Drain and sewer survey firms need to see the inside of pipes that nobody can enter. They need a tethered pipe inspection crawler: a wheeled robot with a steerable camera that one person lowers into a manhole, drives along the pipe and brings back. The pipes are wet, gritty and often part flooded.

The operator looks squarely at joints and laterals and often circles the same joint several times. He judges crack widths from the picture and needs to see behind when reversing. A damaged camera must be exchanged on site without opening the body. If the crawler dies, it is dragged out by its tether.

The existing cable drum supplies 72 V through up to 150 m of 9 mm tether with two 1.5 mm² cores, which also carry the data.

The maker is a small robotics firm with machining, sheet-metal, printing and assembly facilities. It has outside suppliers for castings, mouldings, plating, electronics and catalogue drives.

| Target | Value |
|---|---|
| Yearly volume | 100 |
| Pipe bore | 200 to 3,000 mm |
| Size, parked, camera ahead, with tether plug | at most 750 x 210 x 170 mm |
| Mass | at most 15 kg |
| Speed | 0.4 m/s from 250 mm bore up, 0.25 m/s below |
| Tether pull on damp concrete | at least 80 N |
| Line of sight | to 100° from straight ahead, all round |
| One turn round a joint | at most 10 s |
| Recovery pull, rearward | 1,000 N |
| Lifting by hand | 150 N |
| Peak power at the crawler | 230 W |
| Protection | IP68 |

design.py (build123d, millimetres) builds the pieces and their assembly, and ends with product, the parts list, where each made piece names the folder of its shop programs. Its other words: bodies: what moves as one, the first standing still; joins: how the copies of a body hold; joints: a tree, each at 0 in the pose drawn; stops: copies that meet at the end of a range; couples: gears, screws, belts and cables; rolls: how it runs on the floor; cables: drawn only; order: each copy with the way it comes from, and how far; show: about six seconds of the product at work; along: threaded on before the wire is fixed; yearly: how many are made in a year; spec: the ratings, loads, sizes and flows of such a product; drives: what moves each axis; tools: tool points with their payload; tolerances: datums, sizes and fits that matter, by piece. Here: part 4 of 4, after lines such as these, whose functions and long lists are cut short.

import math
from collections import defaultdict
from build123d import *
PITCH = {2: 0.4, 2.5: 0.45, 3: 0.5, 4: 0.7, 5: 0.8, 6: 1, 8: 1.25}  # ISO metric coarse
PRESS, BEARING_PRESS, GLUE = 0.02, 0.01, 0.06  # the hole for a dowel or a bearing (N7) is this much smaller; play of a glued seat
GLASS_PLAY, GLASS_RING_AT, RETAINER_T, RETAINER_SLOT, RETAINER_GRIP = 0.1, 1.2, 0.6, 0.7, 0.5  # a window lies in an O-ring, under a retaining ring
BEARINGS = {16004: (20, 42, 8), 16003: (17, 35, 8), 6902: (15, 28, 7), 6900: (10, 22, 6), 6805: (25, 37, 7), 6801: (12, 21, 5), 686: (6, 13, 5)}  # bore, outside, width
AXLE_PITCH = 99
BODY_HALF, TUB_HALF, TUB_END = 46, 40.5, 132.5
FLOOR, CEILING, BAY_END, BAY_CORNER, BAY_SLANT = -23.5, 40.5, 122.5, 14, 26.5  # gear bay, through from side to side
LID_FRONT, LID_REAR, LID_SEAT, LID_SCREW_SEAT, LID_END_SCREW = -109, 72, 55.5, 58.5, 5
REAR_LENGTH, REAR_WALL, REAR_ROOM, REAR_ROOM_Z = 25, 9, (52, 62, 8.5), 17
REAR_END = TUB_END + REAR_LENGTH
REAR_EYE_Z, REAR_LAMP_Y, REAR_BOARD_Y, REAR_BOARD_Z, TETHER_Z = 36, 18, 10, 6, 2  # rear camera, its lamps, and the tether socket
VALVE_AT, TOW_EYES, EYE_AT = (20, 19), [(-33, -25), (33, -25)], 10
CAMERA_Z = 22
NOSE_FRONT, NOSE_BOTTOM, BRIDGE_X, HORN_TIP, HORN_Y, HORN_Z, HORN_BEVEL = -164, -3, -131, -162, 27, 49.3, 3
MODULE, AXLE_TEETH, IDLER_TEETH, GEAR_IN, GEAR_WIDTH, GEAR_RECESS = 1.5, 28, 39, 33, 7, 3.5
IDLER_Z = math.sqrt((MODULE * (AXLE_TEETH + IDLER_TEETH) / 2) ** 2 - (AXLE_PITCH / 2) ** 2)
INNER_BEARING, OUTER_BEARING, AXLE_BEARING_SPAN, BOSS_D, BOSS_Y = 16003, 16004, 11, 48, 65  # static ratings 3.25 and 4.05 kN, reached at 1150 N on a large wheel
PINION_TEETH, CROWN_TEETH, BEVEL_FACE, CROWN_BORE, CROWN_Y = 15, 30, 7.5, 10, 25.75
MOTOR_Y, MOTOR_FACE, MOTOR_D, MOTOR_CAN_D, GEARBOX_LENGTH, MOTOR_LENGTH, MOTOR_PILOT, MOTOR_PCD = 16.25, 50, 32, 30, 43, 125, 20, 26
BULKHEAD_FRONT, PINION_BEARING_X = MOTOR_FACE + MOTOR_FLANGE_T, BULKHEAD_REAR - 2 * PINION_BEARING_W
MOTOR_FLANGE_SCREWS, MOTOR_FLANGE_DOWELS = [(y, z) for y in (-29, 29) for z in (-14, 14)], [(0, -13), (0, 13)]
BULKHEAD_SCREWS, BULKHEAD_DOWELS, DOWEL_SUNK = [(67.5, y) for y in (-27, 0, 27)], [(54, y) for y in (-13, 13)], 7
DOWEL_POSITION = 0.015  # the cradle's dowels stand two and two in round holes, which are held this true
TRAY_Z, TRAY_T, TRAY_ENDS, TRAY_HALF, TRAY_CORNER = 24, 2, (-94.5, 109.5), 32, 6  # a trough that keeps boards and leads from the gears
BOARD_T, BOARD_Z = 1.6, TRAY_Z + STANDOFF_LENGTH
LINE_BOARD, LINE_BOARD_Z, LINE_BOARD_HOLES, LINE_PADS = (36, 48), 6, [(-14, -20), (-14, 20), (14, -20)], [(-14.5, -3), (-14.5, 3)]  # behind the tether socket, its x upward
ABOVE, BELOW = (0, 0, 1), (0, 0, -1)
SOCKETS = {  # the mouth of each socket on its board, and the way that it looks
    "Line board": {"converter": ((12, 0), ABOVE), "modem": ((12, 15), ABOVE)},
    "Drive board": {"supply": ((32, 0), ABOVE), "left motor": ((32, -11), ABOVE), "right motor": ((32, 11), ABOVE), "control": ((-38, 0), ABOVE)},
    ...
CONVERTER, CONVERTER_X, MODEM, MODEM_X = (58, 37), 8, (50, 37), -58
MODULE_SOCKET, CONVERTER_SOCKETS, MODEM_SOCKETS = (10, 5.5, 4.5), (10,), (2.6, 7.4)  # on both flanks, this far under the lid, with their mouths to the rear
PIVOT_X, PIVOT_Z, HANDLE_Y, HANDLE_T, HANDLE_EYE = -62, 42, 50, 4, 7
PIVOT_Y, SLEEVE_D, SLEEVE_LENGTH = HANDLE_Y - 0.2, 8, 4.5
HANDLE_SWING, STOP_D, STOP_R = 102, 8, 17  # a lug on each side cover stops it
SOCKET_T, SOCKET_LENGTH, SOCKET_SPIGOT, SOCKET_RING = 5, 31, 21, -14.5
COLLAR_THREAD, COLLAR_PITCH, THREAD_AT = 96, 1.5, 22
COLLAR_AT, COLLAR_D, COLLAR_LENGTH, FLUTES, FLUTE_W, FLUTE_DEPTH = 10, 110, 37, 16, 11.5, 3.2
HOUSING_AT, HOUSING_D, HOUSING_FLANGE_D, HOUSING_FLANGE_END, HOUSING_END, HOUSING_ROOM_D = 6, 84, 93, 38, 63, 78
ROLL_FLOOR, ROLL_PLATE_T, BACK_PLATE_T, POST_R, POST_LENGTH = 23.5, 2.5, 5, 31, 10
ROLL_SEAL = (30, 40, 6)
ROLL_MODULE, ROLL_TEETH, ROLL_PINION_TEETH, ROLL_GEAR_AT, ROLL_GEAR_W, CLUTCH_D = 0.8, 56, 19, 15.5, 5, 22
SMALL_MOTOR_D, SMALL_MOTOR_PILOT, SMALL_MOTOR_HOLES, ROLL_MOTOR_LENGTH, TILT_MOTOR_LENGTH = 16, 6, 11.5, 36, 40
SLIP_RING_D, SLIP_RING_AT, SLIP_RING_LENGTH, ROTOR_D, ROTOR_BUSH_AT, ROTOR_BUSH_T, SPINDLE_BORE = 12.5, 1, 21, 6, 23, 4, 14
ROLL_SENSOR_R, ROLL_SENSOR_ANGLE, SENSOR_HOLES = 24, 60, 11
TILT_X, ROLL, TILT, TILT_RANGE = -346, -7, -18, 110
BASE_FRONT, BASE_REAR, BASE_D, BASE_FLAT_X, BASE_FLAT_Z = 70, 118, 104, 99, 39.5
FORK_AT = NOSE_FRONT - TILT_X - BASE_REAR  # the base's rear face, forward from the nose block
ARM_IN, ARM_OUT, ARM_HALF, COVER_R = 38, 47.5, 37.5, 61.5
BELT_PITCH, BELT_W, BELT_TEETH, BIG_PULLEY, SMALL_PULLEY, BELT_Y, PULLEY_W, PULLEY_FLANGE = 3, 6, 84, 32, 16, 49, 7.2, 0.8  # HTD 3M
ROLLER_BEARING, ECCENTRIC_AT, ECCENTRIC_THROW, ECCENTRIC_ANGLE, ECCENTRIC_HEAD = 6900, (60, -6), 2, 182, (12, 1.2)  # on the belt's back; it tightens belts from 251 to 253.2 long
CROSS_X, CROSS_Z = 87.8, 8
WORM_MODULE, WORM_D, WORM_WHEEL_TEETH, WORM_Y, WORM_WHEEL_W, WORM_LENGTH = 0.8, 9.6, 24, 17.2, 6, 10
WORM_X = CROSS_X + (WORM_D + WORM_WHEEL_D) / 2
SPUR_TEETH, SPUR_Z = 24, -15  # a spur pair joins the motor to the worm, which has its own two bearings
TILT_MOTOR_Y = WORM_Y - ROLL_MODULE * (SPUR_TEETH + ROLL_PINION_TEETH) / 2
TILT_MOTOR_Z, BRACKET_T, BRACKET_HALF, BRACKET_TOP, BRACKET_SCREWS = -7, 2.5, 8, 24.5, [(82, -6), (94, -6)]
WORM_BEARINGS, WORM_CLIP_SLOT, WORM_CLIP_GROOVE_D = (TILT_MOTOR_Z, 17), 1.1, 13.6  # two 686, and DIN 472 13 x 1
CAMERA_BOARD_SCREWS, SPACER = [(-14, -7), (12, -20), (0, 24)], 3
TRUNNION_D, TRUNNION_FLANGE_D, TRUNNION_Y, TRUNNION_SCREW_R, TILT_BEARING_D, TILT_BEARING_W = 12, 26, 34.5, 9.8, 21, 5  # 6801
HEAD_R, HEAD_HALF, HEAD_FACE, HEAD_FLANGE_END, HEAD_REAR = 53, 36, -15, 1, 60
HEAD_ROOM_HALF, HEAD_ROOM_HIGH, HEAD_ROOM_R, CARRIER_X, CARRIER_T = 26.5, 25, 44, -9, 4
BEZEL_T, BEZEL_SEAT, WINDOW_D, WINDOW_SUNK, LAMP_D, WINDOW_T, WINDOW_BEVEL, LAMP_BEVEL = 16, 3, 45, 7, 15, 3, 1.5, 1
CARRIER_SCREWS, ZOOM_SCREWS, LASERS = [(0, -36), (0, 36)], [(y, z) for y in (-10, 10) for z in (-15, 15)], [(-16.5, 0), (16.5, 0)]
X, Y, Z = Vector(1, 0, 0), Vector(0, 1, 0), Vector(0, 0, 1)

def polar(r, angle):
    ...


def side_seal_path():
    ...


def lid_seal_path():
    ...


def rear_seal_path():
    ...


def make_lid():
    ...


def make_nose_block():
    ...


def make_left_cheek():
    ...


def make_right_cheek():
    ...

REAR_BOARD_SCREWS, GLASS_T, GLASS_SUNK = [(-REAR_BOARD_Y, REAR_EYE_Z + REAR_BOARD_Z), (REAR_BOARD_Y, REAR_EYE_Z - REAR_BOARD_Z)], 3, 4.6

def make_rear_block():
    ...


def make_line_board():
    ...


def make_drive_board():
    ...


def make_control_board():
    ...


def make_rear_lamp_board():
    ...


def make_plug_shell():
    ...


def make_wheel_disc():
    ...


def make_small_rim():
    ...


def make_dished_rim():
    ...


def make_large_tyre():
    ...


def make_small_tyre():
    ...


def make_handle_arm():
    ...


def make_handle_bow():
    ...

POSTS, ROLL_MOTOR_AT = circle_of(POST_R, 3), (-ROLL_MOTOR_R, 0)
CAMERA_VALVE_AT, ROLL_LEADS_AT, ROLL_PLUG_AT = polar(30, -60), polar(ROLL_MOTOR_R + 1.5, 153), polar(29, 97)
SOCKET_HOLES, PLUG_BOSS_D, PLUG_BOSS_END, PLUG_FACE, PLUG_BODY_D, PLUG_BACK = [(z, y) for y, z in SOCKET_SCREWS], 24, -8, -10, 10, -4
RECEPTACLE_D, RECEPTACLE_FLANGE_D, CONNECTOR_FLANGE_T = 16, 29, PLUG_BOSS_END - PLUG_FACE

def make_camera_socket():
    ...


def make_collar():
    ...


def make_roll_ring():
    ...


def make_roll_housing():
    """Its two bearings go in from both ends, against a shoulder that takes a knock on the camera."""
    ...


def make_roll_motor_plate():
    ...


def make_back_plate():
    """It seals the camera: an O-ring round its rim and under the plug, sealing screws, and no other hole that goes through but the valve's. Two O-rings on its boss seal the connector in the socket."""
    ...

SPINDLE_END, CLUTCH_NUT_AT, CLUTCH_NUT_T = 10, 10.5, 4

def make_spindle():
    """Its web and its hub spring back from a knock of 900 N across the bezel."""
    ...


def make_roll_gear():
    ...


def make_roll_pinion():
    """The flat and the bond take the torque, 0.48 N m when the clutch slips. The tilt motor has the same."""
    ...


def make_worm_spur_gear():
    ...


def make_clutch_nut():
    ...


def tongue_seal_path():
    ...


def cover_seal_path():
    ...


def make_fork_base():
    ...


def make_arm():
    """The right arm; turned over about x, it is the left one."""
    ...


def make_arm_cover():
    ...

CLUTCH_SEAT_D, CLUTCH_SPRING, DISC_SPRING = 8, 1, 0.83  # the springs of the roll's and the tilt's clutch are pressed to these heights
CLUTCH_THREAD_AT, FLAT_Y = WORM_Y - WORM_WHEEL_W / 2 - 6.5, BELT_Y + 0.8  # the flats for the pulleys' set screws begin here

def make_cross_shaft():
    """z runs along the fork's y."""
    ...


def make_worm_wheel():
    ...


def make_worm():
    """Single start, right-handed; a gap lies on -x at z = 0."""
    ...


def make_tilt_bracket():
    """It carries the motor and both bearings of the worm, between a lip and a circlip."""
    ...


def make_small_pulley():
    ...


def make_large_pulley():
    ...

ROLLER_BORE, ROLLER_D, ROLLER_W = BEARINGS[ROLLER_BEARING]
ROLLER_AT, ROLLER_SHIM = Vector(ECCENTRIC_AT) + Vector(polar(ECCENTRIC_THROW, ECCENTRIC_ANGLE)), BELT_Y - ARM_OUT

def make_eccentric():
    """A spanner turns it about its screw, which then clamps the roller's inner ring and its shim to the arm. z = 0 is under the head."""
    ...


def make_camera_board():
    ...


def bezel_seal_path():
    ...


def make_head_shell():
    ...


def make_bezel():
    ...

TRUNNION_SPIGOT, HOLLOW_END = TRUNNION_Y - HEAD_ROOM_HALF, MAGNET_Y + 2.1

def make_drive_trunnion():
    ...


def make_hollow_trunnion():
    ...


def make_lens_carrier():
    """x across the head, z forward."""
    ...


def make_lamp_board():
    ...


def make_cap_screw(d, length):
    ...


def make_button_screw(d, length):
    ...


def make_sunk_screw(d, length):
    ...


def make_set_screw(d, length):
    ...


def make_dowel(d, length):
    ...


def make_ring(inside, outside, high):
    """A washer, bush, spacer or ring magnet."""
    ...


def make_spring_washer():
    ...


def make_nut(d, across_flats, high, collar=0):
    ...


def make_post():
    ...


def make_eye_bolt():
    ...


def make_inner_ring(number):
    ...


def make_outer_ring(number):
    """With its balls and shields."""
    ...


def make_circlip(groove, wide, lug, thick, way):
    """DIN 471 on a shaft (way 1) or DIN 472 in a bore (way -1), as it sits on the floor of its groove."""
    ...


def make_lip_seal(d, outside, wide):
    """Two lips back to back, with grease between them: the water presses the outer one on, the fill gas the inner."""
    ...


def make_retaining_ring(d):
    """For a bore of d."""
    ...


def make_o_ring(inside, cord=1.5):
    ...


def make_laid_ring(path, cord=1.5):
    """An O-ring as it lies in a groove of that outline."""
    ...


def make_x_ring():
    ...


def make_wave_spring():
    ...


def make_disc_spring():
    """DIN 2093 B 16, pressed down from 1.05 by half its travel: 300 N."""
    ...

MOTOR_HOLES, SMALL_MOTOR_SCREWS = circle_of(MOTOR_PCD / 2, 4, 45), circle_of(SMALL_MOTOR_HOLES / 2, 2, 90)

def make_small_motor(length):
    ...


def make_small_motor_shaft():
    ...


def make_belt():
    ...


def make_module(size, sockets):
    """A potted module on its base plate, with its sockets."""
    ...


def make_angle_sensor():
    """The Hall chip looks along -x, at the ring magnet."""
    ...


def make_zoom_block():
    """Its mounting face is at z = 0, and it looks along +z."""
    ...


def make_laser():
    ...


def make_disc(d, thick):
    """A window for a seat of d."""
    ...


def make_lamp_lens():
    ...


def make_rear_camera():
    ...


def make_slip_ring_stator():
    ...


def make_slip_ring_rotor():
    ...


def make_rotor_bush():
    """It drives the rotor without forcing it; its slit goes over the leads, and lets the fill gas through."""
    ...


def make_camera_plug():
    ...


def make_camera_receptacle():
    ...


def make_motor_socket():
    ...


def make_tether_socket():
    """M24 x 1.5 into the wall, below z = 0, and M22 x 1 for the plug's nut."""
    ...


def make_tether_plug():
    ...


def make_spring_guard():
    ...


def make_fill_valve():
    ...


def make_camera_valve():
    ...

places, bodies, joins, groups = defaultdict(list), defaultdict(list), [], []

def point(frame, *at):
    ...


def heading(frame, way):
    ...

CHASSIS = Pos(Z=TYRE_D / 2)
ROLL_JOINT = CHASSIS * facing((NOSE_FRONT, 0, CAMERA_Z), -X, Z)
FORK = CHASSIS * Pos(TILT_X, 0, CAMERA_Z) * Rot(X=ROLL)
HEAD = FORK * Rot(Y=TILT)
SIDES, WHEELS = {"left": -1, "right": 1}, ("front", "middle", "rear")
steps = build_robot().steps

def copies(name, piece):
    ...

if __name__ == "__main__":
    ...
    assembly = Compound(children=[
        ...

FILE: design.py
        *copies("Rear seal", make_laid_ring(rear_seal_path())),  # Rear seal
        *copies("Rear block", make_rear_block()),  # Rear block
        *copies("Rear window 16", make_disc(16, GLASS_T)),  # Rear window 16
        *copies("Rear window 13", make_disc(13, GLASS_T)),  # Rear window 13
        *copies("O-ring 15.5x1.5", make_o_ring(15.5)),  # O-ring 15.5x1.5
        *copies("Retaining ring 16", make_retaining_ring(16)),  # Retaining ring 16
        *copies("O-ring 12.5x1.5", make_o_ring(12.5)),  # O-ring 12.5x1.5
        *copies("Retaining ring 13", make_retaining_ring(13)),  # Retaining ring 13
        *copies("Lamp lens", make_lamp_lens()),  # Lamp lens
        *copies("Spacer M2.5x3", make_ring(2.7, 4.5, SPACER)),  # Spacer M2.5x3
        *copies("Rear lamp board", make_rear_lamp_board()),  # Rear lamp board
        *copies("Rear camera", make_rear_camera()),  # Rear camera
        *copies("Tether socket", make_tether_socket()),  # Tether socket
        *copies("Fill valve", make_fill_valve()),  # Fill valve
        *copies("Line board", make_line_board()),  # Line board
        *copies("Eye bolt", make_eye_bolt()),  # Eye bolt
        *copies("O-ring 24.5x1.5", make_o_ring(24.5)),  # O-ring 24.5x1.5
        *copies("Nose block", make_nose_block()),  # Nose block
        *copies("Left cheek", make_left_cheek()),  # Left cheek
        *copies("Right cheek", make_right_cheek()),  # Right cheek
        *copies("Camera socket", make_camera_socket()),  # Camera socket
        *copies("Camera receptacle", make_camera_receptacle()),  # Camera receptacle
        *copies("O-ring 16x1.5", make_o_ring(16)),  # O-ring 16x1.5
        *copies("O-ring 27.5x1.5", make_o_ring(27.5)),  # O-ring 27.5x1.5
        *copies("Drive board", make_drive_board()),  # Drive board
        *copies("Control board", make_control_board()),  # Control board
        *copies("Lid seal", make_laid_ring(lid_seal_path(), 2)),  # Lid seal
        *copies("Lid", make_lid()),  # Lid
        *copies("Converter", make_module(CONVERTER, CONVERTER_SOCKETS)),  # Converter
        *copies("Modem", make_module(MODEM, MODEM_SOCKETS)),  # Modem
        *copies("Handle bow", make_handle_bow()),  # Handle bow
        *copies("Handle arm", make_handle_arm()),  # Handle arm
        *copies("Lock nut M3", make_nut(3, 5.5, 4, 1.4)),  # Lock nut M3
        *copies("Pivot sleeve", make_ring(5.2, SLEEVE_D, SLEEVE_LENGTH)),  # Pivot sleeve
        *copies("Pivot shim", make_ring(5.05, 10, 0.5)),  # Pivot shim
        *copies("Small rim", make_small_rim()),  # Small rim
        *copies("Small tyre", make_small_tyre()),  # Small tyre
        *copies("Wheel disc", make_wheel_disc()),  # Wheel disc
        *copies("Large washer M6", make_ring(6.4, 18, 1.6)),  # Large washer M6
        *copies("Dished rim", make_dished_rim()),  # Dished rim
        *copies("Large tyre", make_large_tyre()),  # Large tyre
        *copies("Washer M5", make_ring(5.3, 10, 1)),  # Washer M5
        *copies("Spring washer M5", make_spring_washer()),  # Spring washer M5
        *copies("Fork base", make_fork_base()),  # Fork base
        *copies("Spacer M3x3", make_ring(3.2, 6, SPACER)),  # Spacer M3x3
        *copies("Camera board", make_camera_board()),  # Camera board
        *copies("Cross shaft", make_cross_shaft()),  # Cross shaft
        *copies("Worm wheel", make_worm_wheel()),  # Worm wheel
        *copies("Clutch disc spring", make_disc_spring()),  # Clutch disc spring
        *copies("Thin nut M8", make_nut(8, 13, 4)),  # Thin nut M8
        *copies("Tilt bracket", make_tilt_bracket()),  # Tilt bracket
        *copies("Tilt motor", make_small_motor(TILT_MOTOR_LENGTH)),  # Tilt motor
        *copies("Tilt motor shaft", make_small_motor_shaft()),  # Tilt motor shaft
        *copies("Worm", make_worm()),  # Worm
        *copies("Bore circlip 13", make_circlip(WORM_CLIP_GROOVE_D, 1.5, 3, 1, -1)),  # Bore circlip 13
        *copies("Worm spur gear", make_worm_spur_gear()),  # Worm spur gear
        *copies("Tilt pinion", make_roll_pinion()),  # Tilt pinion
        *copies("Arm", make_arm()),  # Arm
        *copies("X-ring", make_x_ring()),  # X-ring
        *copies("Bearing 6801 outer ring", make_outer_ring(6801)),  # Bearing 6801 outer ring
        *copies("Bearing 6801 inner ring", make_inner_ring(6801)),  # Bearing 6801 inner ring
        *copies("Bearing 686 outer ring", make_outer_ring(686)),  # Bearing 686 outer ring
        *copies("Bearing 686 inner ring", make_inner_ring(686)),  # Bearing 686 inner ring
        *copies("Arm liner", make_ring(9, 11 - GLUE, ARM_OUT - ARM_IN)),  # Arm liner
        *copies("Angle sensor", make_angle_sensor()),  # Angle sensor
        *copies("Tongue seal", make_laid_ring(tongue_seal_path())),  # Tongue seal
        *copies("Head shell", make_head_shell()),  # Head shell
        *copies("O-ring 10x1.5", make_o_ring(10)),  # O-ring 10x1.5
        *copies("Hollow trunnion", make_hollow_trunnion()),  # Hollow trunnion
        *copies("Drive trunnion", make_drive_trunnion()),  # Drive trunnion
        *copies("Trunnion liner", make_ring(7, 8 - GLUE, HOLLOW_END - HEAD_ROOM_HALF)),  # Trunnion liner
        *copies("Lens carrier", make_lens_carrier()),  # Lens carrier
        *copies("Zoom camera", make_zoom_block()),  # Zoom camera
        *copies("Laser", make_laser()),  # Laser
        *copies("Lamp board", make_lamp_board()),  # Lamp board
        *copies("Bezel seal", make_laid_ring(bezel_seal_path())),  # Bezel seal
        *copies("Bezel", make_bezel()),  # Bezel
        *copies("Window", make_disc(WINDOW_D, WINDOW_T)),  # Window
        *copies("O-ring 44.5x1.5", make_o_ring(44.5)),  # O-ring 44.5x1.5
        *copies("Retaining ring 45", make_retaining_ring(WINDOW_D)),  # Retaining ring 45
        *copies("Lamp window", make_disc(LAMP_D, WINDOW_T)),  # Lamp window
        *copies("Lamp diffuser", make_disc(LAMP_D, WINDOW_T)),  # Lamp diffuser
        *copies("O-ring 14.5x1.5", make_o_ring(14.5)),  # O-ring 14.5x1.5
        *copies("Retaining ring 15", make_retaining_ring(LAMP_D)),  # Retaining ring 15
        *copies("Shaft circlip 12", make_circlip(11.5, 1.7, 3.3, 1, 1)),  # Shaft circlip 12
        *copies("Tilt magnet", make_ring(TRUNNION_D + 0.05, 20, 2)),  # Tilt magnet
        *copies("Large pulley", make_large_pulley()),  # Large pulley
        *copies("Small pulley", make_small_pulley()),  # Small pulley

        *copies("Belt", make_belt()),  # Belt
        *copies("Eccentric", make_eccentric()),  # Eccentric
        *copies("Bearing 6900 outer ring", make_outer_ring(6900)),  # Bearing 6900 outer ring
        *copies("Bearing 6900 inner ring", make_inner_ring(6900)),  # Bearing 6900 inner ring
        *copies("Roller shim", make_ring(ROLLER_BORE + 0.05, 16, ROLLER_SHIM)),  # Roller shim
        *copies("Cover seal", make_laid_ring(cover_seal_path())),  # Cover seal
        *copies("Arm cover", make_arm_cover()),  # Arm cover
        *copies("Spindle", make_spindle()),  # Spindle
        *copies("O-ring 75.5x1.5", make_o_ring(75.5)),  # O-ring 75.5x1.5
        *copies("Roll housing", make_roll_housing()),  # Roll housing
        *copies("Roll seal", make_lip_seal(*ROLL_SEAL)),  # Roll seal
        *copies("Collar", make_collar()),  # Collar
        *copies("Roll ring", make_roll_ring()),  # Roll ring
        *copies("Bearing 6805 outer ring", make_outer_ring(6805)),  # Bearing 6805 outer ring
        *copies("Bearing 6805 inner ring", make_inner_ring(6805)),  # Bearing 6805 inner ring
        *copies("Shaft circlip 25", make_circlip(23.9, 2.6, 4.4, 1.2, 1)),  # Shaft circlip 25
        *copies("Roll motor plate", make_roll_motor_plate()),  # Roll motor plate
        *copies("Plate liner", make_ring(6, 8 - GLUE, ROLL_PLATE_T)),  # Plate liner
        *copies("Roll motor", make_small_motor(ROLL_MOTOR_LENGTH)),  # Roll motor
        *copies("Roll motor shaft", make_small_motor_shaft()),  # Roll motor shaft
        *copies("Roll pinion", make_roll_pinion()),  # Roll pinion
        *copies("Post", make_post()),  # Post
        *copies("Roll gear", make_roll_gear()),  # Roll gear
        *copies("Clutch wave spring", make_wave_spring()),  # Clutch wave spring
        *copies("Clutch nut", make_clutch_nut()),  # Clutch nut
        *copies("Roll magnet", make_ring(30.05, 36, 3)),  # Roll magnet
        *copies("Back plate", make_back_plate()),  # Back plate
        *copies("O-ring 23.5x1.5", make_o_ring(23.5)),  # O-ring 23.5x1.5
        *copies("Camera valve", make_camera_valve()),  # Camera valve
        *copies("Motor socket", make_motor_socket()),  # Motor socket
        *copies("Slip ring stator", make_slip_ring_stator()),  # Slip ring stator
        *copies("Slip ring rotor", make_slip_ring_rotor()),  # Slip ring rotor
        *copies("Rotor bush", make_rotor_bush()),  # Rotor bush
        *copies("Camera plug", make_camera_plug()),  # Camera plug
        *copies("Tether plug", make_tether_plug()),  # Tether plug
        *copies("Plug shell", make_plug_shell()),  # Plug shell
        *copies("Spring guard", make_spring_guard()),  # Spring guard
        *copies("Button screw M3x10", make_button_screw(3, 10)),  # Button screw M3x10
        *copies("Button screw M4x8", make_button_screw(4, 8)),  # Button screw M4x8
        *copies("Button screw M5x8", make_button_screw(5, 8)),  # Button screw M5x8
        *copies("Button screw M5x10", make_button_screw(5, 10)),  # Button screw M5x10
        *copies("Button screw M6x12", make_button_screw(6, 12)),  # Button screw M6x12
        *copies("Cap screw M2x4", make_cap_screw(2, 4)),  # Cap screw M2x4
        *copies("Cap screw M2x5", make_cap_screw(2, 5)),  # Cap screw M2x5
        *copies("Cap screw M2.5x8", make_cap_screw(2.5, 8)),  # Cap screw M2.5x8
        *copies("Cap screw M3x6", make_cap_screw(3, 6)),  # Cap screw M3x6
        *copies("Cap screw M3x8", make_cap_screw(3, 8)),  # Cap screw M3x8
        *copies("Cap screw M3x10", make_cap_screw(3, 10)),  # Cap screw M3x10
        *copies("Cap screw M3x12", make_cap_screw(3, 12)),  # Cap screw M3x12
        *copies("Cap screw M3x14", make_cap_screw(3, 14)),  # Cap screw M3x14
        *copies("Cap screw M4x12", make_cap_screw(4, 12)),  # Cap screw M4x12
        *copies("Cap screw M5x12", make_cap_screw(5, 12)),  # Cap screw M5x12
        *copies("Cap screw M5x16", make_cap_screw(5, 16)),  # Cap screw M5x16
        *copies("Dowel 3x10", make_dowel(3, 10)),  # Dowel 3x10
        *copies("Dowel 4x6", make_dowel(4, 6)),  # Dowel 4x6
        *copies("Dowel 4x10", make_dowel(4, 10)),  # Dowel 4x10
        *copies("Dowel 4x12", make_dowel(4, 12)),  # Dowel 4x12
        *copies("Sealing screw M3x10", make_sunk_screw(3, 10)),  # Sealing screw M3x10
        *copies("Set screw M2x3", make_set_screw(2, 3)),  # Set screw M2x3
        *copies("Set screw M2.5x3", make_set_screw(2.5, 3)),  # Set screw M2.5x3
        *copies("Set screw M3x8", make_set_screw(3, 8)),  # Set screw M3x8
        *copies("Set screw M4x6", make_set_screw(4, 6)),  # Set screw M4x6
        *copies("Sunk screw M2x5", make_sunk_screw(2, 5)),  # Sunk screw M2x5
        *copies("Sunk screw M2x8", make_sunk_screw(2, 8)),  # Sunk screw M2x8
        *copies("Sunk screw M2.5x8", make_sunk_screw(2.5, 8)),  # Sunk screw M2.5x8
        *copies("Sunk screw M3x10", make_sunk_screw(3, 10)),  # Sunk screw M3x10
        *copies("Sunk screw M3x12", make_sunk_screw(3, 12)),  # Sunk screw M3x12
        *copies("Sunk screw M3x14", make_sunk_screw(3, 14)),  # Sunk screw M3x14
        *copies("Sunk screw M3x16", make_sunk_screw(3, 16)),  # Sunk screw M3x16
    ])


# ---------------------------------------------------------------- product
ALUMINIUM, STAINLESS, FREE_STAINLESS = "aluminium 6061-T6", "stainless steel 304", "stainless steel 303"
BLACK, BRIGHT, PLATED = "black anodised", "stainless steel", "nickel"
MADE = {
    (ALUMINIUM, PLATED): ["Tub", "Left cover", "Right cover", "Lid", "Nose block", "Left cheek", "Right cheek", "Wheel disc", "Small rim", "Plug shell"],
    (ALUMINIUM, BLACK): ["Camera socket", "Collar", "Roll housing", "Back plate", "Fork base", "Arm", "Arm cover", "Head shell", "Bezel", "Lens carrier"],
    (ALUMINIUM, "aluminium"): ["Bulkhead", "Motor flange", "Saddle", "Roll motor plate", "Tilt bracket", "Small pulley", "Large pulley"],
    ("aluminium 5052-H32", "aluminium"): ["Tray"],
    (STAINLESS, BRIGHT): ["Rear block", "Dished rim", "Handle bow", "Roll ring"],
    (FREE_STAINLESS, BRIGHT): ["Spindle", "Clutch nut", "Cross shaft", "Worm", "Roll pinion", "Drive trunnion", "Hollow trunnion", "Eccentric"],
    ("stainless steel 420", BRIGHT): ["Stub axle", "Drive axle", "Handle arm"],
    ("steel C45", "steel"): ["Axle gear", "Idler", "Idler pin"],
    ("brass C360", "brass"): ["Roll gear", "Worm wheel", "Worm spur gear"],
    ("rubber NBR", "black rubber"): ["Large tyre", "Small tyre"],
    ("FR4", "green"): ["Line board", "Drive board", "Control board", "Camera board"],
    ("FR4", "white"): ["Rear lamp board", "Lamp board"],
}
STANDARDS = {"Cap screw": "ISO4762", "Button screw": "ISO7380", "Sunk screw": "ISO10642", "Set screw": "ISO4026", "Dowel": "ISO2338", "Washer": "ISO7089", "Lock nut": "ISO10511", "Standoff": "STANDOFF"}


def bought(name, material=STAINLESS, finish=BRIGHT, **more):
    return {"bought": name, "material": material, "finish": finish, **more}


def rubber(name, **more):
    return bought(name, "rubber NBR", "black rubber", **more)


def laid(path, cord=1.5):
    return rubber(f"O-ring {round(path.length / math.pi - cord)} x {cord}, NBR 70")


def thread(male, d, start, end, pitch=None, at=(0, 0)):
    return {"male": male, "d": d, "pitch": pitch or PITCH[d], "from": [*at, start], "to": [*at, end]}


DRIVE_MOTOR = "planetary gear motor 32 mm, 24 V 60 W, 51:1, 127 rpm, 3.1 N m, keyed shaft of 8, with Hall encoder"
ROLL_MOTOR, TILT_MOTOR = "planetary gear motor 16 mm, 12 V 2 W, 300:1, 25 rpm, 0.35 N m", "planetary gear motor 16 mm, 12 V 4 W, 16:1, 380 rpm, 0.06 N m"
SLIP_RING = "capsule slip ring 12.5 mm, 12 ways of 2 A, for 100 Mbit/s"
SMALL_MOTOR_THREADS = [thread(False, 2, 0, -3.5, at=p) for p in SMALL_MOTOR_SCREWS]

pieces = {name: {"folder": name.lower().replace(" ", "_"), "material": material, "finish": finish} for (material, finish), names in MADE.items() for name in names}
for name in places:
    kind, _, size = name.rpartition(" ")
    if kind in STANDARDS:
        pieces[name] = bought(f"{STANDARDS[kind]} {size}")
    elif kind == "O-ring":
        pieces[name] = rubber(f"ORING {size}")
    elif kind == "Retaining ring":
        pieces[name] = bought(f"flat-wire retaining ring for a bore of {size}, {RETAINER_T} thick, stainless 302", flexible=True)
    elif name.endswith(("inner ring", "outer ring")):
        number = int(name.split()[1])
        sold_as = "deep-groove ball bearing {}, {} x {} x {}".format(number, *BEARINGS[number]) if number in (INNER_BEARING, OUTER_BEARING) else f"BEARING {number}"
        pieces[name] = bought(sold_as, "bearing steel 100Cr6", "steel")
pieces |= {
    "Tilt pinion": dict(pieces["Roll pinion"]),
    "Sealing screw M3x10": bought("countersunk sealing screw M3 x 10, with an O-ring under its head", threads=[thread(True, 3, -2, -10)]),
    "Thin nut M8": bought("thin nut ISO 8675 M8 x 1", threads=[thread(False, CLUTCH_SEAT_D, 0, 4, 1)]),
    "Large washer M4": bought("large washer ISO 7093, 4.3 x 12 x 1"),
    "Large washer M5": bought("large washer ISO 7093, 5.3 x 15 x 1.2"),
    "Large washer M6": bought("large washer ISO 7093, 6.4 x 18 x 1.6"),
    "Spring washer M5": bought("spring washer DIN 127 B, 5.1 x 9.2 x 1.2"),
    "Sealing washer M4": bought("bonded seal M4, 4.1 x 7.2 x 1, stainless with a nitrile lip"),
    "Spacer M2.5x3": bought("spacer sleeve 2.7 x 4.5 x 3", "brass C360", "brass"),
    "Spacer M3x3": bought("spacer sleeve 3.2 x 6 x 3", "brass C360", "brass"),
    "Pivot shim": bought("shim ring 5 x 10 x 0.5, stainless steel, DIN 988"),
    "Roller shim": bought("shim ring 10 x 16 x 1.5, stainless steel, DIN 988"),
    "Pivot sleeve": bought("spacer sleeve 5.2 x 8 x 4.5"),
    "Post": bought("male-female hexagon standoff M3 x 10 + 6, 5.5 across flats, brass", "brass C360", "brass", threads=[thread(True, 3, -0.75, -6), thread(False, 3, POST_LENGTH, POST_LENGTH - 6)]),
    "Eye bolt": bought("eye bolt M5 x 10, A4", threads=[thread(True, 5, 0, -10)]),
    "Key": bought("parallel key DIN 6885 A 3 x 3 x 10", "steel C45", "steel"),
    "Motor key": bought("parallel key DIN 6885 A 2 x 2 x 20", "steel C45", "steel"),
    "Bore circlip 35": bought("bore circlip DIN 472 35 x 1.5", "spring steel", "blackened steel", flexible=True),
    "Bore circlip 13": bought("bore circlip DIN 472 13 x 1", "spring steel", "blackened steel", flexible=True),
    "Shaft circlip 25": bought("shaft circlip DIN 471 25 x 1.2", "spring steel", "blackened steel", flexible=True),
    "Shaft circlip 15": bought("shaft circlip DIN 471 15 x 1", "spring steel", "blackened steel", flexible=True),
    "Shaft circlip 12": bought("shaft circlip DIN 471 12 x 1", "spring steel", "blackened steel", flexible=True),
    "Clutch wave spring": bought("wave spring 22.4 x 29 x 0.6, four waves, 1.3 high when free, 350 N at 1", "spring steel", "steel"),
    "Clutch disc spring": bought("disc spring DIN 2093 B, 16 x 8.2 x 0.6, 410 N", "spring steel", "blackened steel", flexible=True),
    "Arm liner": bought("cable bush 9 x 11 x 9.5", "PA6", "white plastic"),
    "Trunnion liner": bought("cable bush 7 x 8 x 24.5", "PA6", "white plastic"),
    "Plate liner": bought("cable bush 6 x 8 x 2.5", "PA6", "white plastic"),
    "Idler bush": bought("sintered bronze bush 10 x 14 x 6", "sintered bronze", "bronze"),
    "Bevel pinion": bought("bevel pinion on a ground shank of 15, module 1.5, 15 teeth, bore 8 with keyway, hardened", "steel C45", "blackened steel"),
    "Crown gear": bought("bevel gear, module 1.5, 30 teeth, bore 10 with keyway, hardened", "steel C45", "blackened steel"),
    "Belt": bought("timing belt round-tooth 3 mm, 6 wide, endless, 252 long, 84 teeth", "rubber", "black rubber", flexible=True),
    "Axle seal": rubber("double-acting shaft seal 22 x 42 x 5, NBR"),
    "Roll seal": rubber("double-acting shaft seal 30 x 40 x 6, NBR with PTFE-faced lips"),
    "Tray grommet": rubber("open grommet for a notch of 18 x 8 in sheet of 2"),
    "Rotor bush": rubber("slit rubber bush 6 x 14 x 4"),
    "X-ring": rubber("X-ring 12.42 x 1.78 (AS568-014), NBR 70"),
    "Side seal": laid(side_seal_path()),
    "Lid seal": laid(lid_seal_path(), 2),
    "Rear seal": laid(rear_seal_path()),
    "Tongue seal": laid(tongue_seal_path()),
    "Cover seal": laid(cover_seal_path()),
    "Bezel seal": laid(bezel_seal_path()),
    "Drive motor": bought(DRIVE_MOTOR, "steel", "steel", grams=430, threads=[thread(False, 3, 0, -6, at=p) for p in MOTOR_HOLES]),
    "Drive motor shaft": bought(DRIVE_MOTOR, "steel", "steel", grams=15),
    "Roll motor": bought(ROLL_MOTOR, "steel", "steel", grams=33, threads=SMALL_MOTOR_THREADS),
    "Roll motor shaft": bought(ROLL_MOTOR, "steel", "steel", grams=1),
    "Tilt motor": bought(TILT_MOTOR, "steel", "steel", grams=36, threads=SMALL_MOTOR_THREADS),
    "Tilt motor shaft": bought(TILT_MOTOR, "steel", "steel", grams=1),
    "Slip ring stator": bought(SLIP_RING, "PBT-GF30", "black plastic", grams=7),
    "Slip ring rotor": bought(SLIP_RING, "PBT-GF30", "black plastic", grams=2),
    "Converter": bought("quarter-brick DC/DC converter, 36 to 75 V in, 24 V 12.5 A 300 W out, with its sockets", "aluminium", "black plastic", grams=75),
    "Modem": bought("power-line Ethernet modem module, two Ethernet ports and a serial port, 24 V 3 W", "aluminium", "black plastic", grams=35),
    "Angle sensor": bought("off-axis magnetic angle sensor module, 3.3 V 40 mW, PWM", "FR4", "green", grams=1),
    "Roll magnet": bought("ring magnet 30 x 36 x 3, diametric", "steel", "nickel"),
    "Tilt magnet": bought("ring magnet 12 x 20 x 2, diametric", "steel", "nickel"),
    "Zoom camera": bought("zoom camera block, 4 MP, 10x, autofocus, Ethernet, 12 V 4 W", "PC", "black plastic", grams=95, threads=[thread(False, 2, 0, -5, at=p) for p in ZOOM_SCREWS]),
    "Rear camera": bought("miniature camera, 2 MP, Ethernet, 12 V 1 W", "PC", "black plastic", grams=6),
    "Laser": bought("laser module 6 x 14, 650 nm, 1 mW, 3.3 V", "brass C360", "brass", grams=2),
    "Window": bought("sapphire window 45 x 3", "glass", "clear", grams=19),
    "Lamp lens": bought("collimating LED lens 9.9 x 6.8, 45 degrees", "acrylic", "clear", grams=0.5),
    "Lamp window": bought("toughened glass disc 15 x 3", "glass", "clear", grams=1.3),
    "Lamp diffuser": bought("opal glass disc 15 x 3", "glass", "white plastic", grams=1.3),
    "Rear window 16": bought("sapphire window 16 x 3", "glass", "clear", grams=2),
    "Rear window 13": bought("toughened glass disc 13 x 3", "glass", "clear", grams=1),
    "Camera plug": bought("flanged circular connector, 12 gilt pins of 2 A, keyed, sealed", "PBT-GF30", "black plastic", grams=4),
    "Camera receptacle": bought("flanged circular connector, 12 gilt sockets of 2 A, keyed, sealed", "PBT-GF30", "black plastic", grams=6),
    "Motor socket": bought("wire-to-wire socket, 2 poles of 1 A, keyed", "PA6", "white plastic", grams=0.2),
    "Tether socket": bought("bulkhead connector M24 x 1.5, 2 poles of 10 A, keyed, IP68, with its seal", grams=48, threads=[thread(True, 24, 0, -REAR_WALL, 1.5), thread(True, 22, 14.5, 3.5, 1)]),
    "Tether plug": bought("cable plug M22 x 1, 2 poles of 10 A, keyed, IP68, with cable grip", grams=60, threads=[thread(False, 22, 4.5, 14.5, 1)]),
    "Spring guard": bought("close-wound spring bend guard for cable of 9 mm"),
    "Fill valve": bought("gas fill valve M8 with cap and seal", threads=[thread(True, 8, 0, -REAR_WALL)]),
    "Camera valve": bought("gas fill valve M6 with cap and seal", threads=[thread(True, 6, 0, -BACK_PLATE_T - 3)]),
    "Desiccant": bought("silica gel pack 3 g, self-adhesive", "fabric", "white plastic", grams=3),
}
pieces["Camera socket"]["threads"] = [thread(True, COLLAR_THREAD, SOCKET_LENGTH, THREAD_AT, COLLAR_PITCH)]
pieces["Collar"]["threads"] = [thread(False, COLLAR_THREAD, THREAD_AT - COLLAR_AT, HOUSING_FLANGE_END - COLLAR_AT - 6, COLLAR_PITCH)]
pieces["Spindle"]["threads"] = [thread(True, CLUTCH_D, SPINDLE_END, ROLL_GEAR_AT, 1)]
pieces["Cross shaft"]["threads"] = [thread(True, CLUTCH_SEAT_D, CLUTCH_THREAD_AT, WORM_Y - WORM_WHEEL_W / 2, 1)]
pieces["Clutch nut"]["threads"] = [thread(False, CLUTCH_D, 0, CLUTCH_NUT_T, 1)]


def hinge(name, on, moves, frame, at, axis, **more):
    return {"name": name, "type": "hinge", "on": on, "moves": moves, "at": point(frame, *at), "axis": heading(frame, axis), **more}


def part_of(body, piece):
    return next(name for name in bodies[body] if name.rpartition("-")[0] == piece)


def mesh(follows, drive, ratio, *gears):
    return {"follows": follows, "drive": drive, "ratio": ratio, "between": list(gears)}


joints = [
    hinge("camera roll", "chassis", "fork", ROLL_JOINT, (0, 0, ROLL_FLOOR), -Z),
    hinge("roll motor", "chassis", "roll motor", ROLL_JOINT, (*ROLL_MOTOR_AT, ROLL_FLOOR), -Z),
    hinge("camera tilt", "fork", "head", FORK, (0, 0, 0), Y, range=[-TILT_RANGE - TILT, TILT_RANGE - TILT]),  # the controller's; the stop pins meet 3 degrees further
    hinge("cross shaft", "fork", "cross shaft", FORK, (CROSS_X, 0, CROSS_Z), Y),
    hinge("belt roller", "fork", "belt roller", FORK, (ROLLER_AT.X, BELT_Y, ROLLER_AT.Y), Y),
    hinge("worm", "fork", "worm", FORK, (WORM_X, WORM_Y, TILT_MOTOR_Z), Z),
    hinge("tilt motor", "fork", "tilt motor", FORK, (WORM_X, TILT_MOTOR_Y, TILT_MOTOR_Z), Z),
    hinge("handle", "chassis", "handle", CHASSIS, (PIVOT_X, 0, PIVOT_Z), -Y, range=[0, HANDLE_SWING], holds_by="hand"),
]
couples = [
    mesh("roll motor", "camera roll", -ROLL_TEETH / ROLL_PINION_TEETH, "Roll pinion-1", "Roll gear-1"),
    {"follows": "cross shaft", "drive": "camera tilt", "between": ["Small pulley-1", "Large pulley-1"], "belt": "Belt-1"},
    {"follows": "belt roller", "drive": "camera tilt", "between": [f"Bearing {ROLLER_BEARING} outer ring-1", "Large pulley-1"], "belt": "Belt-1", "crossed": True},
    mesh("worm", "cross shaft", WORM_WHEEL_TEETH, "Worm-1", "Worm wheel-1"),
    mesh("tilt motor", "worm", -SPUR_TEETH / ROLL_PINION_TEETH, "Tilt pinion-1", "Worm spur gear-1"),
]
drives = [  # the peaks of roll and tilt are what their clutches pass, that of the wheels what the bridges' current limit gives
    {"joint": "camera roll", "by": ["Roll motor-1", "Roll motor shaft-1"], "rated": 1, "peak": 1.4, "speed": 50},
    {"joint": "camera tilt", "by": ["Tilt motor-1", "Tilt motor shaft-1"], "rated": 0.6, "peak": 0.9, "speed": 36},
]
for side, s in SIDES.items():
    train = [f"{side} {name}" for name in ("rear wheel", "rear idler", "middle wheel", "front idler", "front wheel")]
    gears = [part_of(body, "Idler" if "idler" in body else "Axle gear") for body in train]
    for k, body in enumerate(train):
        joints.append(hinge(body, "chassis", body, CHASSIS, (AXLE_PITCH * (1 - k / 2), s * TUB_HALF, IDLER_Z * (k % 2)), -Y))
        if k:
            couples.append(mesh(body, train[k - 1], -(AXLE_TEETH / IDLER_TEETH) ** (1 if k % 2 else -1), gears[k], gears[k - 1]))
    motor = f"{side} motor"
    joints.append(hinge(motor, "chassis", motor, CHASSIS, (MOTOR_FACE, s * MOTOR_Y, 0), -s * X))
    couples.append(mesh(motor, train[0], CROWN_TEETH / PINION_TEETH, part_of(motor, "Bevel pinion"), part_of(train[0], "Crown gear")))
    shaft = part_of(motor, "Drive motor shaft")
    drives.append({"joint": train[0], "by": [shaft.replace(" shaft", ""), shaft], "rated": 5.8, "peak": 7.6, "speed": 380})


def route(frame, *points, body="chassis"):
    return [(body, point(frame, *p)) for p in points]


def socket(board, name, out=0, body="chassis"):
    """The mouth of a board's socket, or a point that far out of it."""
    (x, y), way = SOCKETS[board][name]
    high = BOARD_T + 4.5 if way == ABOVE else -4.5
    return route(places[board][0], tuple(Vector(x, y, high) + out * Vector(way)), body=body)


def cable(d, finish, *stretches):
    stops = [stop for stretch in stretches for stop in stretch]
    ahead = [(Vector(b) - Vector(a)).normalized() for (_, a), (_, b) in zip(stops, stops[1:])]
    ways = [(a + b).normalized() for a, b in zip(ahead[:1] + ahead, ahead + ahead[-1:])]
    return {"d": d, "finish": finish, "through": [[body, at, [round(v, 4) for v in way]] for (body, at), way in zip(stops, ways)]}


def slack(r, start, end, z0, z1):
    """A loop in the tray's trough, from one angle to another: it lets the lid be lifted and laid aside before it is unplugged."""
    count = abs(end - start) // 45
    return route(CHASSIS, *[(LOOP_X + x, y, z0 + (z1 - z0) * k / count) for k in range(count + 1) for x, y in [polar(r, start + (end - start) * k / count)]])


def to_module(x, s, depth, z):
    """From the trough at z up through the hatch, along the modules' flank on side s, and into the socket of the module at x."""
    y, high = s * (CONVERTER[1] + MODULE_SOCKET[1]) / 2, LID_SEAT - depth
    run = high + (depth > 5 and x == MODEM_X)  # over the converter's socket
    stops = [(66, y, z), (58, y, z + 2), (48, y, run - 2), (38, y, run), (x + 20, y, run), (x + MODULE_SOCKET[0] / 2, y, high)]
    return route(CHASSIS, *stops)


def over(board, name, rise, r, toward):
    """Up from a socket, and over in a half circle toward that angle."""
    (x, y), _ = SOCKETS[board][name]
    arc = [(x + dx, y + dy, rise + high) for a in range(0, 181, 45) for across, high in [polar(r, 180 - a)] for dx, dy in [polar(r + across, toward)]]
    return socket(board, name) + route(places[board][0], *arc)


def from_stator(x):
    """Round the slip ring's rear edge and forward beside it, and out along the back plate's groove."""
    bend = [(5.3 + y, SLIP_RING_AT + z) for angle in range(180, 361, 45) for y, z in [polar(3, angle)]]
    return route(ROLL_JOINT, *[(x, y, z) for y, z in (*bend, (8.3, 5.7), (9.2, 7.8), (11.3, 8.7), (17, 9), (21, 10.6), (24.5, 12.3))])


def through_arm(y, z):
    """Along the left arm at y, and in a turn and a half, like a clock spring, into the trunnion: the spiral takes up the tilt."""
    off, bend = z + CROSS_Z, 6
    spiral = [(x, y, high) for k in range(9) for x, high in [polar(17 - 0.6 * k, 90 + 45 * k)]]
    hook = [(1.2 - bend + x, y, bend + off + high) for angle in range(135, 271, 45) for x, high in [polar(bend, angle)]]
    stops = [(CROSS_X + 2, -30, z), (CROSS_X + 1.5, -45, z), (CROSS_X - 1, y + 2.3, z), (CROSS_X - 7, y, z), (55, y, z + 8), (25, y, 15), *spiral, *hook, (-0.6, y + 1.8, off), (1.2, y + bend, off)]
    return route(FORK, *stops, (1, -44, off), body="fork") + route(HEAD, (0, -38, off), (0, -29, off), body="head")


# Supply. The drum holds the fuse of the tether (6.3 A), and the stop button that cuts it and with it every rail.
#   72 V 6 A:    tether, plug, tether socket, line board, converter. The drum feeds 72 V, floating and watched for leaks to earth, into 150 m of flexible 2 x 1.5 mm2. Warm, and with
#                its slip ring, the plugs and the chokes, that is 4.8 ohm: at rated load (170 W, 2.9 A) 58 V arrive, at the peak (230 W, 4.6 A) 50 V, and the converter's
#                least 36 V only at 270 W. The line board's chokes keep the converter from the carrier, which its capacitors pass to the modem.
#   24 V 12.5 A: converter to drive board. A fuse of 7 A feeds its two bridges and they the wheel motors, 2.6 A each and limited to 3.4;
#                a fuse of 2 A feeds the control board (1.2 A), and through it the modem (0.13 A).
#                The bridges short the motors to brake, and drop out when the controller's watchdog misses the link for 0.5 s.
#   12 V 2 A:    converter on the control board, to rear lamps and rear camera, and by camera connector and slip ring to the camera board: roll motor (0.2 A, limited to 0.5),
#                tilt motor (0.35 A, limited to 0.6), zoom camera, and the lamp board, whose two regulators drive 0.6 A through two LEDs each.
#   3.3 V:       a regulator each on control and camera board, for the controllers, both pressure sensors, the wheel encoders, both angle sensors and the lasers.
# Both cameras reach the modem by Ethernet; control and camera board talk by RS-485.
# The slip ring's twelve ways: 12 V, ground, RS-485 (2), Ethernet (4), and back from the fork the roll motor (2) and its sensor (2).
# The head's leads are threaded through trunnion and arm with their contacts crimped on, which are then pushed into their plugs.
TAIL, RED, GREY, BLUE = MOTOR_FACE - MOTOR_LENGTH, "red plastic", "grey plastic", "blue plastic"
LOOP_X, LANE = 82, TRAY_HALF - TRAY_T - 2.7  # leads run in a lane on each side, between the boards and the tray's walls
NOTCH_X, NOTCH_Z = TRAY_ENDS[1] - TRAY_T / 2, 36  # those of the rear block pass the grommet side by side
NOSE_SOCKET, TETHER_BEND, GRIP = NOSE_FRONT + SOCKET_SPIGOT + CONNECTOR_FLANGE_T, Vector(285, 20, -15), Vector(6.5, 6, -4.6)
ROTOR_END, REAR_EYE = BASE_REAR + FORK_AT - ROTOR_BUSH_AT - ROTOR_BUSH_T, REAR_END - REAR_WALL - 16
cables = [
    cable(9, GREY, route(CHASSIS, (196, 0, TETHER_Z), (236, 0, TETHER_Z), (243, 0, TETHER_Z), TETHER_BEND, (315, 75, -55), (345, 135, -70.5))),
    *[cable(1.5, BRIGHT, route(CHASSIS, (REAR_END + EYE_AT + 8.5, y, z), (200, 0.9 * y, z), (250, 0.35 * y, -17), TETHER_BEND - 5 * Z)) for y, z in TOW_EYES],  # tow ropes
    cable(13, BRIGHT, route(CHASSIS, TETHER_BEND - GRIP, TETHER_BEND + GRIP)),
    cable(2.2, RED, route(CHASSIS, (REAR_END - REAR_WALL - 4, 0, TETHER_Z)), route(places["Line board"][0], (LINE_PADS[0][0], 0, 0))),
    # to the lid
    cable(2.2, RED, socket("Line board", "converter"), route(CHASSIS, (126, 0, 19), (120, -0.5, 24), (115, -1.5, 33), (NOTCH_X, -1.5, NOTCH_Z), (103, 1.5, 34.5), (100, 7.5, 32.5)), slack(20, 45, 450, 31.5, 33.5),
          to_module(CONVERTER_X, 1, CONVERTER_SOCKETS[0], 33)),
    cable(1.5, BLUE, socket("Line board", "modem"), route(CHASSIS, (126, 14, 19.5), (120, 9, 26), (115, 3, 34), (NOTCH_X, 1.5, NOTCH_Z), (100, 5, 36.5)), slack(17, 45, 450, 35, 37),
          to_module(MODEM_X, 1, MODEM_SOCKETS[0], 37)),
    cable(1.5, BLUE, route(CHASSIS, (REAR_EYE, 0, REAR_EYE_Z), (120, -3, REAR_EYE_Z), (NOTCH_X, -5, NOTCH_Z), (100, -6, 35.5)), slack(14, 315, -90, 35, 37), to_module(MODEM_X, -1, MODEM_SOCKETS[0], 37)),
    cable(2.2, RED, over("Drive board", "supply", 16, 7, 30), route(CHASSIS, (57.3, 7, 40), (60, 8, 35), (66, 9.5, 32.5), (74, 11, 32)), slack(11, 90, -90, 31, 31), route(CHASSIS, (74, -14.5, 32)), to_module(CONVERTER_X, -1, CONVERTER_SOCKETS[0], 33)),
    cable(1.2, GREY, over("Control board", "modem", 9, 4.5, -10), route(CHASSIS, (-52, -25, 34), (-45, -LANE, 32), (-30, -LANE, 32), (70, -LANE, 32)), slack(23, 270, 450, 33, 35), to_module(MODEM_X, 1, MODEM_SOCKETS[1], 35)),
    cable(1.5, BLUE, route(CHASSIS, (NOSE_SOCKET, 3, CAMERA_Z), (-122, 3, CAMERA_Z), (-108, 8, 23), (-100, 19, 28), (-91, 26, 33), (-78, LANE, 35), (-60, LANE, 35), (55, LANE, 35), (70, LANE, 35)), slack(23, 90, -90, 37, 37),
          to_module(MODEM_X, -1, MODEM_SOCKETS[1], 35)),
    # in the hull
    cable(1, GREY, over("Drive board", "control", 8.3, 3.5, 180)[:-2], over("Control board", "drive", 8.3, 3.5, 0)[-3::-1]),
    *[cable(2, RED, over("Drive board", f"{side} motor", 16.5, 6, s * 10), route(CHASSIS, (58, s * 13, 37), (64, s * 13.5, 30), (73, s * 13.5, 28), (78, s * 15.5, 28), (80, s * 20.4, 28), (78, s * 25.3, 28),
                                                                                 (73, s * LANE, 28), (66, s * LANE, 28), (-80, s * LANE, 28), (-93, s * 26, 28), (-100, s * 24, 22), (-99, s * 21, 9), (-88, s * 19, 1), (TAIL, s * 19, 0))) for side, s in SIDES.items()],
    *[cable(1.2, GREY, over("Control board", f"{side} encoder", 9, 3.8, 180), route(CHASSIS, (-95.6, s * 11.5, 30), (-97, s * 12, 16), (-88, s * 12, 5), (TAIL, s * 12, 3))) for side, s in SIDES.items()],
    cable(1.2, RED, over("Control board", "camera", 9, 3.8, 180), route(CHASSIS, (-96, 0, 33), (-102, -1, 25), (-114, -2, CAMERA_Z), (NOSE_SOCKET, -2, CAMERA_Z))),
    *[cable(1.2, RED, over("Control board", "rear lamps", 9, 4.5, 10), route(CHASSIS, (-52, 25, 34), (-45, LANE, 32), (-30, LANE, 32), (80, LANE, 32), (92, 25, 33), (99, 17, 35), (103, 8, 37),
                                                                                    (NOTCH_X, 5, NOTCH_Z)), end)
      for end in (route(CHASSIS, (116, 7.5, NOTCH_Z), (123, 15, REAR_EYE_Z), (130, 18.5, REAR_EYE_Z)) + socket("Rear lamp board", "control"), route(CHASSIS, (120, 4, NOTCH_Z), (REAR_EYE, 4, REAR_EYE_Z)))],
    # in the roll housing
    cable(3, RED, route(ROLL_JOINT, (0, 0, PLUG_BACK), (0, 0, SLIP_RING_AT))),
    cable(1, RED, from_stator(-1), route(ROLL_JOINT, (*ROLL_PLUG_AT, 12.5))),
    cable(1, GREY, from_stator(1), route(ROLL_JOINT, (4, 27.5, 14), (9, 27, 14.8), (*polar(ROLL_SENSOR_R + 3, ROLL_SENSOR_ANGLE), 14.5))),
    cable(1, RED, route(ROLL_JOINT, (*ROLL_PLUG_AT, 12.5), (-8, 24.3, 12.5), (-14, 19, 12.5), (-23, 15.5, 13), (-27.5, 14.3, 18), (*ROLL_LEADS_AT, 26), (*ROLL_LEADS_AT, 46), (-29.3, 7.8, 56))),
    # in fork and head; the rotor's leads have a loop that lets the fork stand 50 off the spindle
    cable(2, RED, route(FORK, (ROTOR_END, 0, -1.3), (135, -2, -1.3), (121, -3, 0), (113, -5.5, 2), (109, -9.5, 7), (107.5, -12.5, 14), (107, -15.5, 19.5), (106.5, -21, 22), (106, -26.5, 19.5), (106, -28.5, 13.5), (105, -26, -5), (103, -19, -21), (96, -14, -26.5), body="fork"),
          socket("Camera board", "slip ring", 0, "fork")),

    cable(1.5, BLUE, route(FORK, (ROTOR_END, 0, 1.5), (135, -1, 1.5), (121, -3, -2), (113, -6, -2.5), (109.5, -10.5, -5), (108, -13, -12), (108, -15, -17.5), (107, -20, -20), (106, -24.5, -17.5), (103, -25.5, -11), (101, -24, 5), (100, -21, 19), (94, -20, 24.5), body="fork"),
          socket("Camera board", "slip ring video", 0, "fork")),
    cable(1, RED, socket("Camera board", "tilt motor", 0, "fork"), route(FORK, (88.5, 1, 18), (91, 1, 23), (92, 0.5, 28), (WORM_X - 7.8, TILT_MOTOR_Y, 31), body="fork")),
    cable(2, RED, socket("Camera board", "head", 0, "fork"), route(FORK, (91, -14, 18), (96, -15, 12), (97, -17, 1), (93, -22, -7.5), body="fork"), through_arm(-53.2, -CROSS_Z - 1.2),
          route(HEAD, (3, -21.5, -1.5), (10, -18.5, -2), (22, -15.5, -4), body="head")),
    cable(1.5, BLUE, socket("Camera board", "head video", 0, "fork"), route(FORK, (92, -11.5, 26), (98, -14, 18), (99, -18, 3), (94, -23, -5.5), body="fork"), through_arm(-55.2, -CROSS_Z + 1.2),
          route(HEAD, (3, -21.5, 1.5), (10, -18, 2), (22, -15, 4), body="head")),
    cable(1, GREY, route(FORK, (CROSS_X - 8, -53.2, -CROSS_Z - 1.2), (55, -52, -11), (35, -51, -12), (19.3, -50.6, -10.3), body="fork")),
    cable(1.5, RED, route(HEAD, (1, -25, 0), (2, -22.5, 9), (2, -20.5, 17), body="head"), socket("Lamp board", "supply", 4, "head"), socket("Lamp board", "supply", 0, "head")),
    cable(1, RED, route(HEAD, (0.5, -25, 0), (-3.5, -20.5, 0), (CARRIER_X, LASERS[0][0], 0), body="head")),
    cable(1, RED, route(HEAD, (1, -25, -1.5), (2, -21, -10), (2, -16, -19.5), (2, -9, -21.5), (2, 9, -21.5), (2, 16, -19.5), (1, 19, -12), (-3, 18, -2), (CARRIER_X, LASERS[1][0], 0), body="head")),
]

on_floor, on_flange = [(x, y, FLOOR) for x, y in BULKHEAD_DOWELS], [(BULKHEAD_FRONT, y, z) for y, z in MOTOR_FLANGE_DOWELS]
dowel_holes = {"Tub": [(on_floor, -Z)], "Bulkhead": [(on_floor, Z), (on_flange, X)], "Motor flange": [(on_flange, -X)]}  # their mouths, and the way in
tolerances = {piece: {"features": [{"at": list(Vector(at) + 2 * way), "position": DOWEL_POSITION} for mouths, way in pairs for at in mouths]} for piece, pairs in dowel_holes.items()}

product = {
    "name": "Pipe inspection crawler",
    "yearly": 100,
    "pieces": pieces,
    "bodies": dict(bodies),
    "joins": joins,
    "joints": joints,
    "couples": couples,
    "drives": drives,
    "stops": [{"joint": "handle", "at": 0, "between": ["Handle bow-1", "Tub-1"]}, {"joint": "handle", "at": HANDLE_SWING, "between": ["Handle arm-1", "Left cover-1"]}],
    "rolls": {"along": [-1, 0, 0], "wheels": [[f"{side} {wheel} wheel", part_of(f"{side} {wheel} wheel", "Large tyre")] for side in SIDES for wheel in ("rear", "front")]},
    "tools": [{"on": "Window-1", "at": point(HEAD, HEAD_FACE - BEZEL_T, 0, 0), "payload_kg": 0}],
    "cables": cables,
    "tolerances": tolerances,
    "order": groups + steps,
    "show": [
        {"light": True, "move": {"camera tilt": -TILT, "camera roll": -ROLL}, "seconds": 0.8},
        {"move": {"roll": 450}, "seconds": 1.6},
        {"move": {"camera tilt": 100}, "seconds": 1},
        {"move": {"camera roll": 360 - ROLL}, "seconds": 2.4, "steady": True},
        {"move": {"camera tilt": -30}, "seconds": 1},
        {"move": {"roll": 0, "camera tilt": 0}, "seconds": 1.4},
    ],
    "spec": {"size": [630, 185, 150], "grams": 13000, "volts": 72, "watts": 230, "ip": 68,
             "loads": [*[{"on": f"Eye bolt-{k}", "newtons": 500, "way": [1, 0, 0]} for k in (1, 2)], {"joint": "handle", "newtons": 150}]},
}
